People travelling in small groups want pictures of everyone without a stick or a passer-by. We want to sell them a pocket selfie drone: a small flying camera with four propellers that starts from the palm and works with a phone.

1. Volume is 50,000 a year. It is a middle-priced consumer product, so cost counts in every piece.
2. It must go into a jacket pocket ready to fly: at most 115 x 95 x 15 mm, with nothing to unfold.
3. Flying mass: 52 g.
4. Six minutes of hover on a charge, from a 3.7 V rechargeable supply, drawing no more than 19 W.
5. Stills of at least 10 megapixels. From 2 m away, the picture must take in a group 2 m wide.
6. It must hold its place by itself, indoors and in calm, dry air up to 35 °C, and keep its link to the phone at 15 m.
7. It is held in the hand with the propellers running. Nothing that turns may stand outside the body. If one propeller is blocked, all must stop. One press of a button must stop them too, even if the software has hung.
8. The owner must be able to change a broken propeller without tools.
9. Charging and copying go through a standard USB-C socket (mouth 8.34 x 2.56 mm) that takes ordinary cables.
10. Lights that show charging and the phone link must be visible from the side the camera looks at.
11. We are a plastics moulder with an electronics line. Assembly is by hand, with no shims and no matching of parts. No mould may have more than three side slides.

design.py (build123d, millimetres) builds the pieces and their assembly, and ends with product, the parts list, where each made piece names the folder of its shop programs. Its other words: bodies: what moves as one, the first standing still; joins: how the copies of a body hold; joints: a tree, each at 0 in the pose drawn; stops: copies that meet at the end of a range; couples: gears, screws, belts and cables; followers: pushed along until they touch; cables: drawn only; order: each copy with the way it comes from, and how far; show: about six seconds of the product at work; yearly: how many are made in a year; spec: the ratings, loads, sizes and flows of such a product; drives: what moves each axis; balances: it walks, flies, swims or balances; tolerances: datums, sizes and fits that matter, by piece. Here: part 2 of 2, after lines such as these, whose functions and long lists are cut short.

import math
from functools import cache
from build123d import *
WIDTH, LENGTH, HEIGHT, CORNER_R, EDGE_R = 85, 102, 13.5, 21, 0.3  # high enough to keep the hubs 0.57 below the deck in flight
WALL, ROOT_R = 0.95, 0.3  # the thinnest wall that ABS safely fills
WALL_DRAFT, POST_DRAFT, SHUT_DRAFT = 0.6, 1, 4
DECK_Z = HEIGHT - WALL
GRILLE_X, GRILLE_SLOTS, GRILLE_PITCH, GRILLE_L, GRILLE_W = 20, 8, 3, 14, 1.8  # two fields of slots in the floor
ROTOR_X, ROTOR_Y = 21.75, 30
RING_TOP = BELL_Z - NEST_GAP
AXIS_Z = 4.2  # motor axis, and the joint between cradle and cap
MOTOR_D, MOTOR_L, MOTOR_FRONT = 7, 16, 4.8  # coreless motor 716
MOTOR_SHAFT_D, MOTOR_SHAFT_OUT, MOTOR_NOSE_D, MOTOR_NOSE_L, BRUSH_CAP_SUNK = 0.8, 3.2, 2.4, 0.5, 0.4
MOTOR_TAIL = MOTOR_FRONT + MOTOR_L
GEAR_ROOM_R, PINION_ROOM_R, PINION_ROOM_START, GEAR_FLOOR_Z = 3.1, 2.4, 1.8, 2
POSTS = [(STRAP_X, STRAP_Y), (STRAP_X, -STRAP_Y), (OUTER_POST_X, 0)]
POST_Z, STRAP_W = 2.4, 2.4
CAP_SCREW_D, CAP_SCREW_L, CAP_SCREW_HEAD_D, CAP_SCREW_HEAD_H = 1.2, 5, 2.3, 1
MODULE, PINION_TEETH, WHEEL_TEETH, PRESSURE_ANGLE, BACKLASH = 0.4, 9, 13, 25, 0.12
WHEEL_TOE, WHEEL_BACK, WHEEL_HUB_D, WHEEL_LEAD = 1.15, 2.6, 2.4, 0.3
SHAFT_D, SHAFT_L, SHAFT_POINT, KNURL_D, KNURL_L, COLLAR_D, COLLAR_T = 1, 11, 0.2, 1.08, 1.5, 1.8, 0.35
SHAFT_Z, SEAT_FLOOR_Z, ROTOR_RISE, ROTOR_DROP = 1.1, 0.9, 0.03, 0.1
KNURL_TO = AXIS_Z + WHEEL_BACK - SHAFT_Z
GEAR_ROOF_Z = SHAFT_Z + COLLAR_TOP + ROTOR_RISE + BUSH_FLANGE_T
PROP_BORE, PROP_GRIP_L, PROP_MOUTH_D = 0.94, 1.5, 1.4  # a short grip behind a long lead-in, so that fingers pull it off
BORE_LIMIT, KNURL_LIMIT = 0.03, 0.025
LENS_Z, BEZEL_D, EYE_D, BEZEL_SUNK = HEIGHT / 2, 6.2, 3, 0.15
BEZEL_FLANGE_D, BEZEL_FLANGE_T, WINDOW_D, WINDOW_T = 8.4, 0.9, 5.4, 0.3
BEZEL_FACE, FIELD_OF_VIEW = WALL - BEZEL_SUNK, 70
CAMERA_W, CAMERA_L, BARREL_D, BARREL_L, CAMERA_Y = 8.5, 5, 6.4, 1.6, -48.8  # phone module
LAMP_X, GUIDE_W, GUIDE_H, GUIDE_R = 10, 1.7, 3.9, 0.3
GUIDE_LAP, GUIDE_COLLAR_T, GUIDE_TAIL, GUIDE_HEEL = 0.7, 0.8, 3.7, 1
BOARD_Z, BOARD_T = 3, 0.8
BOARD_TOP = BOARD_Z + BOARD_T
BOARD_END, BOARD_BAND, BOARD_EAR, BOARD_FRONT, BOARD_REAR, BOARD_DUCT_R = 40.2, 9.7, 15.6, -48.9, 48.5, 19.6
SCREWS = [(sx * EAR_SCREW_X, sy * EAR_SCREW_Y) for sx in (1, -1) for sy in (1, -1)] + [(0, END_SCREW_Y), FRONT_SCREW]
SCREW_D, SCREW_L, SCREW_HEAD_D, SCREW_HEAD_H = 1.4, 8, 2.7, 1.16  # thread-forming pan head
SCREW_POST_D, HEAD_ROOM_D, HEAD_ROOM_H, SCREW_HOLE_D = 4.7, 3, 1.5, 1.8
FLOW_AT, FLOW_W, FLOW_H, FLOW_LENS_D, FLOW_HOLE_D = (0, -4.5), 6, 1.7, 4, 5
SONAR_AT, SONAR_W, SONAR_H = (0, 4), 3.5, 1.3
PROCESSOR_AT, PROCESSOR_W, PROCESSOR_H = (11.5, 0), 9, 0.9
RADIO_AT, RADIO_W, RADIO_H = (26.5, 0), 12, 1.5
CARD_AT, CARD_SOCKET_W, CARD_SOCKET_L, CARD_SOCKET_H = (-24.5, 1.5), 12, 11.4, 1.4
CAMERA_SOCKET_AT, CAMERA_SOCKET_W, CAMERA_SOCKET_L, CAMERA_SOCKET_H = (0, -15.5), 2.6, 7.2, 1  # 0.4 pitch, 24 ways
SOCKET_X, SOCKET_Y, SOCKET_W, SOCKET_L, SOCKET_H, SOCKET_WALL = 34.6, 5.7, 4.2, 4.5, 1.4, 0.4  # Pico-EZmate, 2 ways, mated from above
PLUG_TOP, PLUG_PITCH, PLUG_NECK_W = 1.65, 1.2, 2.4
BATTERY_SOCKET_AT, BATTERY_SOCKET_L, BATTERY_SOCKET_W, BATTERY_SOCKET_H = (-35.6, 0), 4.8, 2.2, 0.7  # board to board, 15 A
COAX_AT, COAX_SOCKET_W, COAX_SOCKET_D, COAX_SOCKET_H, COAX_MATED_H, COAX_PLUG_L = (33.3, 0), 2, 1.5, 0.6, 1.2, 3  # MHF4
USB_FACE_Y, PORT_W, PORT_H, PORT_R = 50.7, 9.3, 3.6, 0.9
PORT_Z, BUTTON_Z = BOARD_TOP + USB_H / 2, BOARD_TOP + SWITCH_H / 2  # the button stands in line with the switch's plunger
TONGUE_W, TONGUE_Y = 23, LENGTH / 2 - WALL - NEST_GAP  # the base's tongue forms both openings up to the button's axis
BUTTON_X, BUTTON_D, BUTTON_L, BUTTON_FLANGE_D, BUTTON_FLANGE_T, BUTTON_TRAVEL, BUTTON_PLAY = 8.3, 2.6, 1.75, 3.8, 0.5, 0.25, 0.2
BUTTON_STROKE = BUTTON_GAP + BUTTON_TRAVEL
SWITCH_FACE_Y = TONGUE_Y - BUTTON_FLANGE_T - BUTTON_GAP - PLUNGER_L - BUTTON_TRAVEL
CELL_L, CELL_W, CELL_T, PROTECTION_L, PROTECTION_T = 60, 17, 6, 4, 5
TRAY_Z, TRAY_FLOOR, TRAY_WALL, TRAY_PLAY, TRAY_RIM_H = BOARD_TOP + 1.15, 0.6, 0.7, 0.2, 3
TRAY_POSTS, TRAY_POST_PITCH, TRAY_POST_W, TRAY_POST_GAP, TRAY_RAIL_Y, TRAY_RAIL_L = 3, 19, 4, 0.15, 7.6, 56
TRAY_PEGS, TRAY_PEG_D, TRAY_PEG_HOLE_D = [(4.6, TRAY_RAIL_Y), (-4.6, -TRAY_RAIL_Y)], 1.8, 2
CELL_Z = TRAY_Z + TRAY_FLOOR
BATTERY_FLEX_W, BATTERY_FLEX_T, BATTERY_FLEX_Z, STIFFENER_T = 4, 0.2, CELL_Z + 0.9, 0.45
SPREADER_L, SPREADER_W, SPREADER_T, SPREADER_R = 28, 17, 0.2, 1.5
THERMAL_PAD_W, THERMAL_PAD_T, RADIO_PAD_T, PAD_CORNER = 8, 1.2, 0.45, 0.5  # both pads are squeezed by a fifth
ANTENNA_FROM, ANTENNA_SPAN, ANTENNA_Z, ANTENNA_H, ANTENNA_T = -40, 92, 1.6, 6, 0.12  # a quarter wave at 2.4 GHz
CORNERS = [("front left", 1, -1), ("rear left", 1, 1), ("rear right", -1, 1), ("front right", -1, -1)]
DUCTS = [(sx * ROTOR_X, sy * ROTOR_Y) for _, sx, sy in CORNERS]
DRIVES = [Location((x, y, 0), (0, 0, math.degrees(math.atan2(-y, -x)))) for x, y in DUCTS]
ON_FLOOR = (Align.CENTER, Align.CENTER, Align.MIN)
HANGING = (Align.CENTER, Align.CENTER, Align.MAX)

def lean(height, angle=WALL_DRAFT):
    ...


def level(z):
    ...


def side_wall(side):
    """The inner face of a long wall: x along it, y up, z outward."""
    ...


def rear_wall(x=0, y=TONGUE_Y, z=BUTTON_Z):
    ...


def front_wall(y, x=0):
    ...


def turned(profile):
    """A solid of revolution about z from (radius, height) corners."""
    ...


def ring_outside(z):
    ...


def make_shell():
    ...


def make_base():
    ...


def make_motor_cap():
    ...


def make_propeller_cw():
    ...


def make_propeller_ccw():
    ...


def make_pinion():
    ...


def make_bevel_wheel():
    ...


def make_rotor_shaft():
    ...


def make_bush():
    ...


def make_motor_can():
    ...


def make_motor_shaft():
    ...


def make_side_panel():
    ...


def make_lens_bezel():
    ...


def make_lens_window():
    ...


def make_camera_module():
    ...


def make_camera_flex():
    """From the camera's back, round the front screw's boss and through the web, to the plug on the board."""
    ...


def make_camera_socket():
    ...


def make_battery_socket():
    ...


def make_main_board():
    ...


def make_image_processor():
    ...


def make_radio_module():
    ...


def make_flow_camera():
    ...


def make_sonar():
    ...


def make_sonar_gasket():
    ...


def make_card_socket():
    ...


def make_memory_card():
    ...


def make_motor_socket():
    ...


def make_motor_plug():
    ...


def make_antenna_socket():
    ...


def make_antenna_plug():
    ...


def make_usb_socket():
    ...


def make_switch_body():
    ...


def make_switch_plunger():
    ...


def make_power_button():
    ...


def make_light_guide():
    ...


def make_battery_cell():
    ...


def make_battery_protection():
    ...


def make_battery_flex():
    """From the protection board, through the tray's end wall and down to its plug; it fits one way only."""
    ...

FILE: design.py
@cache
def make_battery_tray():
    """Its z is the body's; it goes in either way round."""
    length, width, top, rim = CELL_L + 2 * TRAY_PLAY, CELL_W + 2 * TRAY_PLAY, DECK_Z - TRAY_POST_GAP, CELL_Z + TRAY_RIM_H
    with BuildPart() as posts:
        with BuildSketch(Plane.XZ):
            with Locations((0, rim)):
                Rectangle(2 * length, HEIGHT, align=(Align.CENTER, Align.MIN))
                with GridLocations(TRAY_POST_PITCH, 0, TRAY_POSTS, 1):
                    Trapezoid(TRAY_POST_W + 2 * lean(top - rim, 15), top - rim, 75, align=(Align.CENTER, Align.MIN), mode=Mode.SUBTRACT)
        extrude(amount=width, both=True)
    with BuildPart() as tray:
        with BuildSketch(level(TRAY_Z)):
            RectangleRounded(length + 2 * TRAY_WALL, width + 2 * TRAY_WALL, TRAY_WALL + ROOT_R)
        extrude(amount=top - TRAY_Z, taper=WALL_DRAFT)
        with BuildSketch(level(CELL_Z)):
            RectangleRounded(length, width, ROOT_R)
        extrude(amount=top - CELL_Z, taper=-WALL_DRAFT, mode=Mode.SUBTRACT)
        add(posts.part, mode=Mode.SUBTRACT)
        with BuildSketch(Plane.YZ):  # way out for the flex
            half = BATTERY_FLEX_W / 2 + 0.4
            Polygon((-half, CELL_Z), (half, CELL_Z), (half + lean(TRAY_RIM_H, 15), rim), (-half - lean(TRAY_RIM_H, 15), rim), align=None)
        extrude(amount=length, both=True, mode=Mode.SUBTRACT)
        with BuildSketch(level(TRAY_Z)):
            with GridLocations(0, 2 * TRAY_RAIL_Y, 1, 2):
                SlotOverall(TRAY_RAIL_L, TRAY_WALL)
        extrude(amount=BOARD_TOP - TRAY_Z, taper=POST_DRAFT)
        with Locations(*[(x, y, TRAY_Z) for x, y in TRAY_PEGS]):
            Cylinder(TRAY_PEG_D / 2, TRAY_Z - BOARD_Z, align=HANGING)
        chamfer(tray.edges().group_by(Axis.Z)[0], 0.3)
    return tray.part


def die_cut(length, width, thickness, corner):
    with BuildPart() as sheet:
        with BuildSketch():
            RectangleRounded(length, width, corner)
        extrude(amount=thickness)
    return sheet.part


def make_heat_spreader():
    return die_cut(SPREADER_L, SPREADER_W, SPREADER_T, SPREADER_R)


def make_thermal_pad():
    return die_cut(THERMAL_PAD_W, THERMAL_PAD_W, THERMAL_PAD_T, PAD_CORNER)


def make_radio_pad():
    return die_cut(THERMAL_PAD_W, THERMAL_PAD_W, RADIO_PAD_T, PAD_CORNER)


def make_antenna():
    low, high = ANTENNA_Z, ANTENNA_Z + ANTENNA_H
    with BuildPart() as antenna:
        with BuildSketch(Plane.XZ):
            Polygon((ring_outside(low), low), (ring_outside(low) + ANTENNA_T, low), (ring_outside(high) + ANTENNA_T, high), (ring_outside(high), high), align=None)
        revolve(axis=Axis.Z, revolution_arc=ANTENNA_SPAN)
    return antenna.part


def tapping_screw(diameter, length, head_d, head_h):
    with BuildPart() as screw:
        Cylinder(head_d / 2, head_h, align=ON_FLOOR)
        fillet(screw.edges().group_by(Axis.Z)[-1], 0.36 * diameter)
        add(turned([(0, -length), (0.1 * diameter, -length), (diameter / 2, 0.8 * diameter - length), (diameter / 2, 0), (0, 0)]))
        with BuildSketch(level(head_h)):
            Rectangle(diameter, diameter / 4)
            Rectangle(diameter / 4, diameter)
        extrude(amount=-head_h / 2, mode=Mode.SUBTRACT)
    return screw.part


def make_screw():
    return tapping_screw(SCREW_D, SCREW_L, SCREW_HEAD_D, SCREW_HEAD_H)


def make_cap_screw():
    return tapping_screw(CAP_SCREW_D, CAP_SCREW_L, CAP_SCREW_HEAD_D, CAP_SCREW_HEAD_H)


UPSIDE_DOWN = Rot(180, 0, 0)
MOTOR_SOCKETS = [Location((sx * SOCKET_X, sy * SOCKET_Y, BOARD_TOP), (0, 0, 90 - 90 * sy)) for _, sx, sy in CORNERS]
BEZEL_Y, GUIDE_Y = (WALL + lean(LENS_Z + half) - LENGTH / 2 for half in (BEZEL_FLANGE_D / 2, GUIDE_H / 2 + GUIDE_LAP))
SWITCH = Location(rear_wall(BUTTON_X, SWITCH_FACE_Y))

if __name__ == "__main__":
    bush, can, motor_shaft, shaft = make_bush(), make_motor_can(), make_motor_shaft(), make_rotor_shaft()
    socket, plug, screw, cap_screw = make_motor_socket(), make_motor_plug(), make_screw(), make_cap_screw()
    motor_place = Location((MOTOR_FRONT, 0, AXIS_Z), (0, -90, 0))
    assembly = Compound(children=[
        Location() * make_base(),  # Base-1
        Location() * make_shell(),  # Shell-1
        *[Location(side_wall(side)) * make_side_panel() for side in (1, -1)],  # Side panel
        *[drive * make_motor_cap() for drive in DRIVES],  # Motor cap
        *[drive * motor_place * can for drive in DRIVES],  # Motor can
        *[drive * motor_place * motor_shaft for drive in DRIVES],  # Motor shaft
        *[drive * Location((0, 0, AXIS_Z), (0, 90, 0)) * make_pinion() for drive in DRIVES],  # Pinion
        *[drive * Pos(0, 0, AXIS_Z) * make_bevel_wheel() for drive in DRIVES],  # Bevel wheel
        *[drive * Pos(0, 0, SHAFT_Z) * shaft for drive in DRIVES],  # Rotor shaft
        *[drive * Pos(0, 0, GEAR_FLOOR_Z) * bush for drive in DRIVES],  # Bush
        *[drive * Pos(0, 0, GEAR_ROOF_Z) * UPSIDE_DOWN * bush for drive in DRIVES],  # Bush
        *[Location((x, y, 0), (0, 0, 180 * (x < 0))) * make_propeller_cw() for x, y in DUCTS[0::2]],  # Propeller CW
        *[Location((x, y, 0), (0, 0, 180 * (x < 0))) * make_propeller_ccw() for x, y in DUCTS[1::2]],  # Propeller CCW
        Location(front_wall(BEZEL_Y)) * make_lens_bezel(),  # Lens bezel-1
        Location(front_wall(BEZEL_Y - BEZEL_FACE)) * make_lens_window(),  # Lens window-1
        Location(front_wall(CAMERA_Y)) * make_camera_module(),  # Camera module-1
        Pos(0, 0, BOARD_TOP + CAMERA_SOCKET_H) * make_camera_flex(),  # Camera flex-1
        Pos(0, 0, BOARD_Z) * make_main_board(),  # Main board-1
        Pos(*CAMERA_SOCKET_AT, BOARD_TOP) * make_camera_socket(),  # Camera socket-1
        Pos(*PROCESSOR_AT, BOARD_Z) * make_image_processor(),  # Image processor-1
        Pos(*RADIO_AT, BOARD_Z) * make_radio_module(),  # Radio module-1
        Pos(*FLOW_AT, BOARD_Z) * make_flow_camera(),  # Flow camera-1
        Pos(*SONAR_AT, BOARD_Z) * make_sonar(),  # Sonar-1
        Pos(*SONAR_AT, WALL) * make_sonar_gasket(),  # Sonar gasket-1
        Pos(*CARD_AT, BOARD_Z) * make_card_socket(),  # Card socket-1
        Pos(*CARD_AT, BOARD_Z - 0.39) * make_memory_card(),  # Memory card-1
        *[place * socket for place in MOTOR_SOCKETS],  # Motor socket
        *[place * plug for place in MOTOR_SOCKETS],  # Motor plug
        Location(rear_wall(y=USB_FACE_Y, z=PORT_Z)) * make_usb_socket(),  # USB socket-1
        SWITCH * make_switch_body(),  # Switch body-1
        SWITCH * make_switch_plunger(),  # Switch plunger-1
        Location(rear_wall(BUTTON_X)) * make_power_button(),  # Power button-1
        *[Location(front_wall(GUIDE_Y, side * LAMP_X)) * make_light_guide() for side in (1, -1)],  # Light guide
        Location() * make_battery_tray(),  # Battery tray-1
        Pos(0, 0, CELL_Z) * make_battery_cell(),  # Battery cell-1
        Pos(0, 0, CELL_Z) * make_battery_protection(),  # Battery protection-1
        Location() * make_battery_flex(),  # Battery flex-1
        Pos(*BATTERY_SOCKET_AT, BOARD_TOP) * make_battery_socket(),  # Battery socket-1
        Pos(GRILLE_X, 0, WALL) * make_heat_spreader(),  # Heat spreader-1
        Pos(*PROCESSOR_AT, WALL + SPREADER_T) * make_thermal_pad(),  # Thermal pad-1
        Pos(*RADIO_AT, WALL + SPREADER_T) * make_radio_pad(),  # Radio pad-1
        Location((*DUCTS[0], 0), (0, 0, ANTENNA_FROM)) * make_antenna(),  # Antenna-1
        Pos(*COAX_AT, BOARD_TOP) * make_antenna_socket(),  # Antenna socket-1
        Pos(*COAX_AT, BOARD_TOP) * make_antenna_plug(),  # Antenna plug-1
        *[Pos(x, y, HEAD_ROOM_H) * UPSIDE_DOWN * screw for x, y in SCREWS],  # Screw
        *[drive * Pos(x, y, POST_Z) * UPSIDE_DOWN * cap_screw for drive in DRIVES for x, y in POSTS],  # Cap screw
    ])

# Electrics
# Battery rail: one lithium polymer cell, 3.7 V, 25C (13.7 A), 5 A in hover and 10.5 A at most, through its protection board, flex and 15 A plug.
# 5 V from the USB-C socket, 0.3 A: the charger, which lies beside the battery tray and watches the cell's thermistor.
# 3.0 V always on, 60 mA: flight controller, inertial sensor, barometer and the four front lamps.
# 3.3 V switched, 0.65 A, from a buck-boost converter that holds it down to a cell of 2.5 V: processor, radio, card, flow camera,
# current amplifiers and the 2.8 V regulator.
# 1.1 V, 0.6 A; 1.8 V and 2.8 V, 0.15 A each: image processor, both cameras, and the sonar, which hangs on the processor's 1.8 V bus.
# Motors 1 to 4: 1.5 A in hover and 2.5 A at most, by two AWG 28 leads and a keyed 3 A plug, each on its own low-side MOSFET with flyback
# diode and 20 milliohm shunt. All four sockets have plus on pin 1 (the red or white lead); the motors come in two hands of rotation.
# An amplifier reads each shunt at its pads, 0.4 V an ampere. The controller samples it in every pulse, and stops all four motors when
# one passes 3.5 A (a jammed rotor).
# It reads the cell's thermistor too, and switches the camera's rails off at 50 C; in flight it lands first.
# Stop: a press of the power button resets the controller through a transistor, whatever its program does. The gates' pull-downs then
# stop the motors, and it starts disarmed. Held for a second, the button switches on or off.
# Front camera: its flex and board plug. Antenna: its coaxial lead and plug. No brakes or encoders.
LEAD_D, LEAD_RISE, COAX_D = 0.7, 0.6, 0.8  # the leads leave the brush cap above the motor's axis, clear of the board's edge


def motor_lead(k, outer):
    """From a motor's brush cap, over the board and along the tray's rail, into its plug."""
    _, sx, sy = CORNERS[k]
    along = Vector(-ROTOR_X, -ROTOR_Y, 0).normalized()
    tail = Vector(ROTOR_X, ROTOR_Y, AXIS_Z + LEAD_RISE) + along * (MOTOR_TAIL - BRUSH_CAP_SUNK) + Vector(-along.Y, along.X, 0) * (1.2 if outer else -1.2)
    lane, lane_z, plug_z = BOARD_BAND + (0.3 if outer else -0.5), (BOARD_TOP + TRAY_Z) / 2, BOARD_TOP + (SOCKET_WALL + PLUG_TOP) / 2
    plug_x, plug_y, turn = SOCKET_X + PLUG_PITCH * (0.5 if outer else -0.5), SOCKET_Y + SOCKET_L / 2, 3.1 if outer else 2.2
    bend, headings = 2.2 if outer else 3.6, ((along + Vector(1, 0, 0)).normalized(), Vector(1, 0, 0))
    loop = [(tail + (along - heading).rotate(Axis.Z, 90) * bend + Vector(0, 0, lane_z - tail.Z), heading) for heading in headings]
    way = [(tail, along), *loop, ((ROTOR_X, lane, lane_z), (1, 0, 0)),
           ((plug_x - turn, plug_y + turn, lane_z), (1, 0, 0)), ((plug_x, plug_y, plug_z), (0, -1, 0))]
    colour = (("red", "blue"), ("black", "white"))[k % 2][outer]  # pin 1 lies inboard on one diagonal, outboard on the other
    return {"d": LEAD_D, "finish": f"{colour} plastic", "through": [["frame", *([sx * x, sy * y, z] for x, y, z in (at, heading))] for at, heading in way]}


def antenna_lead():
    """From its plug, over the motor socket and that motor's leads, to the antenna's end."""
    angle, r = math.radians(ANTENNA_FROM + ANTENNA_SPAN), ring_outside(ANTENNA_Z + ANTENNA_H) + ANTENNA_T + COAX_D / 2
    feed = [ROTOR_X + r * math.cos(angle), r * math.sin(angle) - ROTOR_Y, ANTENNA_Z + ANTENNA_H - COAX_D]
    start, bend = COAX_AT[0] + COAX_PLUG_L, 3
    way = [([start, COAX_AT[1], BOARD_TOP + COAX_MATED_H - 0.45], [1, 0, 0]), ([start + bend, COAX_AT[1] - bend, BOARD_TOP + 2.3], [0, -1, 0.4]),
           ([start, -BOARD_BAND + 1, RING_TOP - COAX_D], [-1, -1, 0]), (feed, [-0.1, -1, -0.4])]
    return {"d": COAX_D, "finish": "grey plastic", "through": [["frame", at, heading] for at, heading in way]}


def made(name, material, finish):
    return {name: {"folder": name.lower().replace(" ", "_"), "material": material, "finish": finish}}


def bought(name, unit, material, finish, grams, **more):
    return {name: {"bought": unit, "material": material, "finish": finish, "grams": grams, **more}}


def each(name):
    return [f"{name}-{k}" for k in range(1, 5)]


def gauged(name, diameter, z, limit):
    """A bore or seat on the piece's own axis that is held closer than the general tolerance."""
    return {name: {"features": [{"at": [0, 0, z], "d": diameter, "size": [-limit, limit]}]}}


BODY_COLOUR, GLOSS_BLACK = "#48494c plastic", "#1b1b1d plastic"
MOTOR = "coreless motor 7 x 16, shaft 0.8, 3.7 V, 70000 rpm, 0.5 ohm"
CAMERA = "camera module 12 MP, 70 degrees, 8.5 x 8.5 x 5, with flex and 24-way plug"
BATTERY = "lithium polymer pouch cell 601760, 3.7 V, 0.55 Ah, 25C, with protection board, thermistor, flex and plug"
TACT_SWITCH = "tactile switch 2.8 x 1.9, side push, surface mount, 3 N, travel 0.25"
PROPELLERS = ["Propeller CW-1", "Propeller CCW-1", "Propeller CW-2", "Propeller CCW-2"]
ROTORS, MOTORS = [f"{name} rotor" for name, _, _ in CORNERS], [f"{name} motor" for name, _, _ in CORNERS]
ON_TOP = ["Camera socket-1", "Battery socket-1", "Antenna socket-1", "USB socket-1", *each("Motor socket")]
UNDERNEATH = ["Image processor-1", "Radio module-1", "Flow camera-1", "Sonar-1", "Card socket-1"]
UP, DOWN = [0, 0, 1], [0, 0, -1]


def toward_middle(k):
    return list(Vector(-DUCTS[k][0], -DUCTS[k][1], 0).normalized())


def drive_steps(k):
    n, outward = k + 1, [-v for v in toward_middle(k)]
    return [
        {"group": f"motor {n}", "steps": [{"put": [f"Motor can-{n}", f"Motor shaft-{n}"]}, {"put": [f"Pinion-{n}"], "from": outward, "travel": 6}]},
        {"put": [f"@motor {n}"], "from": UP, "travel": 12},
        {"group": f"spindle {n}", "steps": [{"put": [f"Rotor shaft-{n}"]}, {"put": [f"Bevel wheel-{n}"], "from": DOWN, "travel": 8}]},
        {"put": [f"@spindle {n}"], "from": UP, "travel": 12},
        {"group": f"cap {n}", "steps": [{"put": [f"Motor cap-{n}"]}, {"put": [f"Bush-{n + 4}"], "from": DOWN, "travel": 8}]},
        {"put": [f"@cap {n}"], "from": UP, "travel": 12},
        {"put": [f"Cap screw-{k * len(POSTS) + post + 1}" for post in range(len(POSTS))], "from": DOWN, "travel": 10}]


def spin(turns):
    """Turns of the four rotors, each in its own sense."""
    return {rotor: 360 * n * (1 if k % 2 else -1) for k, (rotor, n) in enumerate(zip(ROTORS, turns))}


product = {
    "name": "Pocket selfie quadcopter drone",
    "yearly": 50000,
    "pieces": {
        **made("Shell", "ABS", BODY_COLOUR),
        **made("Base", "ABS", GLOSS_BLACK),
        **made("Side panel", "ABS", BODY_COLOUR),
        **made("Motor cap", "PA6-GF30", GLOSS_BLACK),
        **made("Propeller CW", "PA6", "#2a2a2c plastic"),
        **made("Propeller CCW", "PA6", "#2a2a2c plastic"),
        **made("Pinion", "PA6", "ivory plastic"),
        **made("Bevel wheel", "acetal (POM)", "white plastic"),
        **made("Rotor shaft", "stainless steel 420", "stainless steel"),
        **made("Lens bezel", "ABS", "#38393c plastic"),
        **made("Power button", "ABS", BODY_COLOUR),
        **made("Light guide", "PC", "clear"),
        **made("Main board", "FR4", "green"),
        **made("Battery tray", "PA6", "black plastic"),
        **made("Heat spreader", "aluminium 1050-H14", "aluminium"),
        **made("Thermal pad", "silicone", "blue rubber"),  # a soft, ceramic-filled grade
        **made("Radio pad", "silicone", "blue rubber"),  # the same grade
        **bought("Motor can", MOTOR, "steel, nickel plated", "nickel", 2.6),
        **bought("Motor shaft", MOTOR, "stainless steel", "steel", 0.09),
        **bought("Bush", "sintered bronze flanged bush 1 x 2 x 1.3, flange 3, oiled", "sintered bronze", "bronze", 0.03),
        **bought("Lens window", "camera cover glass 5.4 x 0.3, with adhesive ring", "glass", "clear", 0.018),
        **bought("Camera module", CAMERA, "plastic, glass, silicon", "black plastic", 0.5),
        **bought("Camera flex", CAMERA, "polyimide, copper", "#b8681c plastic", 0.08, flexible=True),
        **bought("Camera socket", "board-to-board socket, 0.4 pitch, 24 ways", "LCP, copper alloy", "black plastic", 0.03),
        **bought("Image processor", "camera processor with DRAM, QFN-76 9 x 9, 0.8 W", "epoxy, silicon", "black plastic", 0.2),
        **bought("Radio module", "Wi-Fi module 2.4 GHz, SDIO, 12 x 12, shielded", "FR4, tinned steel", "nickel", 0.5),
        **bought("Flow camera", "optical flow camera with lens, SPI, 6 x 6", "plastic, silicon", "black plastic", 0.15),
        **bought("Sonar", "ultrasonic range sensor, I2C, 1.8 V, 3.5 x 3.5", "laminate, silicon", "nickel", 0.03),
        **bought("Sonar gasket", "microphone gasket 3.4 x 1.2 x 1.1, self-adhesive", "foam", "black foam", 0.002),
        **bought("Card socket", "microSD socket, push-pull, 1.4 high", "LCP, stainless steel", "stainless steel", 0.3),
        **bought("Memory card", "microSD card 8 GB", "epoxy", "black plastic", 0.25),
        **bought("Motor socket", "wire-to-board socket Pico-EZmate, 1.2 pitch, 2 ways, 3 A", "LCP, brass", "black plastic", 0.04),
        **bought("Motor plug", "crimp plug Pico-EZmate, 1.2 pitch, 2 ways, 3 A on AWG 28, keyed", "LCP, copper alloy", "white plastic", 0.03),
        **bought("USB socket", "USB-C receptacle, 16 pins, top mount", "stainless steel, LCP", "stainless steel", 0.6),
        **bought("Switch body", TACT_SWITCH, "LCP, stainless steel", "stainless steel", 0.02),
        **bought("Switch plunger", TACT_SWITCH, "LCP", "black plastic", 0.002),
        **bought("Battery cell", BATTERY, "foil pouch, lithium polymer", "silver foil", 12.5),
        **bought("Battery protection", BATTERY, "circuit board under polyimide tape", "yellow tape", 0.6),
        **bought("Battery flex", BATTERY, "polyimide, copper", "#b8681c plastic", 0.05, flexible=True),
        **bought("Battery socket", "board-to-board battery socket, 2 power contacts of 15 A and 2 signal contacts", "LCP, copper alloy", "black plastic", 0.02),
        **bought("Antenna", "flex antenna 2.4 GHz, 31 x 6, self-adhesive, with coaxial lead", "polyimide, copper", "black plastic", 0.1, flexible=True),
        **bought("Antenna socket", "coaxial socket MHF4, surface mount", "LCP, gilded bronze", "gold", 0.005),
        **bought("Antenna plug", "coaxial plug MHF4, crimped on the antenna's 0.81 lead", "PBT, gilded bronze", "gold", 0.015),
        "Screw": {"bought": f"TAPPING {SCREW_D}x{SCREW_L}", "finish": "blackened steel"},
        "Cap screw": {"bought": f"TAPPING {CAP_SCREW_D}x{CAP_SCREW_L}", "finish": "blackened steel"},
    },

    "tolerances": {
        **gauged("Propeller CW", PROP_BORE, SHAFT_Z + SHAFT_L - PROP_GRIP_L / 2, BORE_LIMIT),
        **gauged("Propeller CCW", PROP_BORE, SHAFT_Z + SHAFT_L - PROP_GRIP_L / 2, BORE_LIMIT),
        **gauged("Bevel wheel", SHAFT_D, WHEEL_BACK - KNURL_L / 2, BORE_LIMIT),
        **gauged("Rotor shaft", KNURL_D, KNURL_TO - KNURL_L / 2, KNURL_LIMIT),
    },
    "bodies": {
        "frame": ["Base-1"],
        **{ROTORS[k]: [PROPELLERS[k], f"Rotor shaft-{k + 1}", f"Bevel wheel-{k + 1}"] for k in range(4)},
        **{MOTORS[k]: [f"Motor shaft-{k + 1}", f"Pinion-{k + 1}"] for k in range(4)},
        "button": ["Power button-1"],
        "plunger": ["Switch plunger-1"],
    },
    # Each motor can is shut in its cradle, and clamped there by the two screws of its cap's strap.
    # Plugs and card are held by their contacts' springs, and pull out again
    # "glue" is solvent cement on panels, bezel and light guides, a drop of adhesive on the camera, and adhesive tape elsewhere.
    # The protection board is welded to the cell's tabs and taped to it, and the thermal pads stick by their own tack
    "joins": [
        *[[copy, "Base-1", "press"] for copy in each("Bush")],
        *[pair + ["press"] for k in range(4) for n in [k + 1] for pair in (
            [f"Bush-{n + 4}", f"Motor cap-{n}"], [f"Pinion-{n}", f"Motor shaft-{n}"], [f"Bevel wheel-{n}", f"Rotor shaft-{n}"],
            [PROPELLERS[k], f"Rotor shaft-{n}"], [f"Motor plug-{n}", f"Motor socket-{n}"])],
        *[[copy, "Main board-1", "solder"] for copy in ON_TOP + UNDERNEATH + ["Switch body-1"]],
        ["Memory card-1", "Card socket-1", "press"], ["Camera flex-1", "Camera socket-1", "press"], ["Antenna plug-1", "Antenna socket-1", "press"],
        ["Battery flex-1", "Battery socket-1", "press"],
        *[[copy, "Shell-1", "glue"] for copy in ("Side panel-1", "Side panel-2", "Lens bezel-1", "Light guide-1", "Light guide-2")],
        *[[copy, "Base-1", "glue"] for copy in ("Camera module-1", "Sonar gasket-1", "Heat spreader-1", "Antenna-1")],
        ["Lens window-1", "Lens bezel-1", "glue"], ["Battery cell-1", "Battery tray-1", "glue"], ["Battery protection-1", "Battery cell-1", "glue"],
        ["Thermal pad-1", "Heat spreader-1", "glue"], ["Radio pad-1", "Heat spreader-1", "glue"],
    ],
    "joints": [
        *[{"name": ROTORS[k], "type": "hinge", "on": "frame", "moves": ROTORS[k], "at": [*DUCTS[k], AXIS_Z], "axis": UP} for k in range(4)],
        *[{"name": MOTORS[k], "type": "hinge", "on": "frame", "moves": MOTORS[k], "at": list((DRIVES[k] * Pos(MOTOR_FRONT, 0, AXIS_Z)).position),
           "axis": toward_middle(k)} for k in range(4)],
        {"name": "button", "type": "slide", "on": "frame", "moves": "button", "at": [BUTTON_X, TONGUE_Y, BUTTON_Z], "axis": [0, -1, 0], "range": [0, BUTTON_STROKE]},
        {"name": "plunger", "type": "slide", "on": "frame", "moves": "plunger", "at": list(SWITCH.position), "axis": [0, -1, 0], "range": [0, BUTTON_TRAVEL]},
    ],
    # The plunger ends the button's stroke. The switch's dome pushes the button back as far as its free stroke, in which it floats.
    "stops": [{"joint": "button", "at": 0, "between": ["Power button-1", "Base-1"]},
              {"joint": "plunger", "at": BUTTON_TRAVEL, "between": ["Switch plunger-1", "Switch body-1"]}],
    "followers": [{"joint": "plunger", "between": ["Switch plunger-1", "Power button-1"], "toward": -1}],
    "couples": [{"follows": MOTORS[k], "drive": ROTORS[k], "ratio": -WHEEL_TEETH / PINION_TEETH, "between": [f"Pinion-{k + 1}", f"Bevel wheel-{k + 1}"]} for k in range(4)],
    # 0.50 mN m per ampere through 13 : 9 at 85%: 1.7 A lasting, 2.45 A at most. At a figure of merit of 0.5, 58 g hover at
    # 22,400 rpm, 0.93 mN m and 1.52 A; each can then loses 1.2 W and runs 36 K over the air. With 0.07 ohm in the pack and 0.05 in each
    # motor's circuit, full thrust is 1.33 times the weight on a cell at 3.7 V, and 1.6 times, at 28,300 rpm, on a full one.
    "drives": [{"joint": ROTORS[k], "by": [f"Motor can-{k + 1}", f"Motor shaft-{k + 1}"], "rated": 0.00105, "peak": 0.00149, "speed": 170000} for k in range(4)],
    "balances": True,
    "cables": [*[motor_lead(k, outer) for k in range(4) for outer in (False, True)], antenna_lead()],
    # The board goes in before motors and antenna, so that every lead is laid on top of it. Gears are greased before each cap goes on.
    # The base lies in a nest that is open under the screws. The battery is plugged in last.
    "order": [
        {"put": ["Base-1"]},
        {"put": each("Bush"), "from": UP, "travel": 10},
        {"put": ["Heat spreader-1", "Sonar gasket-1"], "from": UP, "travel": 12},
        {"put": ["Thermal pad-1", "Radio pad-1"], "from": UP, "travel": 12},
        {"group": "board", "steps": [
            {"put": ["Main board-1"]},
            {"put": UNDERNEATH, "from": DOWN, "travel": 5},
            {"put": ON_TOP, "from": UP, "travel": 5},
            {"put": ["Switch body-1", "Switch plunger-1"], "from": UP, "travel": 5},
            {"put": ["Memory card-1"], "from": [0, -1, 0], "travel": 18}]},
        {"put": ["@board"], "from": UP, "travel": 14},
        *[step for k in range(4) for step in drive_steps(k)],
        {"put": each("Motor plug"), "from": UP, "travel": 10},
        {"put": ["Antenna-1", "Antenna plug-1"], "from": UP, "travel": 12},
        {"put": ["Camera module-1", "Camera flex-1"], "from": UP, "travel": 14},
        {"put": ["Power button-1", "Battery tray-1"], "from": UP, "travel": 10},
        {"put": ["Battery cell-1", "Battery protection-1", "Battery flex-1"], "from": UP, "travel": 10},
        {"group": "shell", "steps": [
            {"put": ["Shell-1"]},
            *[{"put": [f"Side panel-{n}"], "from": [side, 0, 0], "travel": 5} for n, side in ((1, 1), (2, -1))],
            {"put": ["Lens bezel-1"], "path": [[0, 2, 0], [0, 0, -12]]},
            {"put": ["Light guide-1", "Light guide-2"], "path": [[0, 1, 0], [0, 0, -12]]},
            {"put": ["Lens window-1"], "from": [0, -1, 0], "travel": 5}]},
        {"put": ["@shell"], "from": UP, "travel": 16},
        {"put": [f"Screw-{n}" for n in range(1, len(SCREWS) + 1)], "from": DOWN, "travel": 12},
        {"put": PROPELLERS, "from": UP, "travel": 8},
    ],
    "show": [
        {"move": {"button": BUTTON_STROKE}, "seconds": 0.4},
        {"move": {"button": 0}, "light": True, "seconds": 0.3},
        {"move": spin((2, 2, 2, 2)), "seconds": 1.3},
        {"move": spin((8, 8, 8, 8)), "seconds": 2, "steady": True},
        {"move": spin((16, 12, 16, 12)), "seconds": 2, "steady": True},
    ],
    "spec": {"size": [LENGTH, WIDTH, HEIGHT], "grams": 52, "volts": 3.7, "watts": 19, "run_hours": 0.1},
}
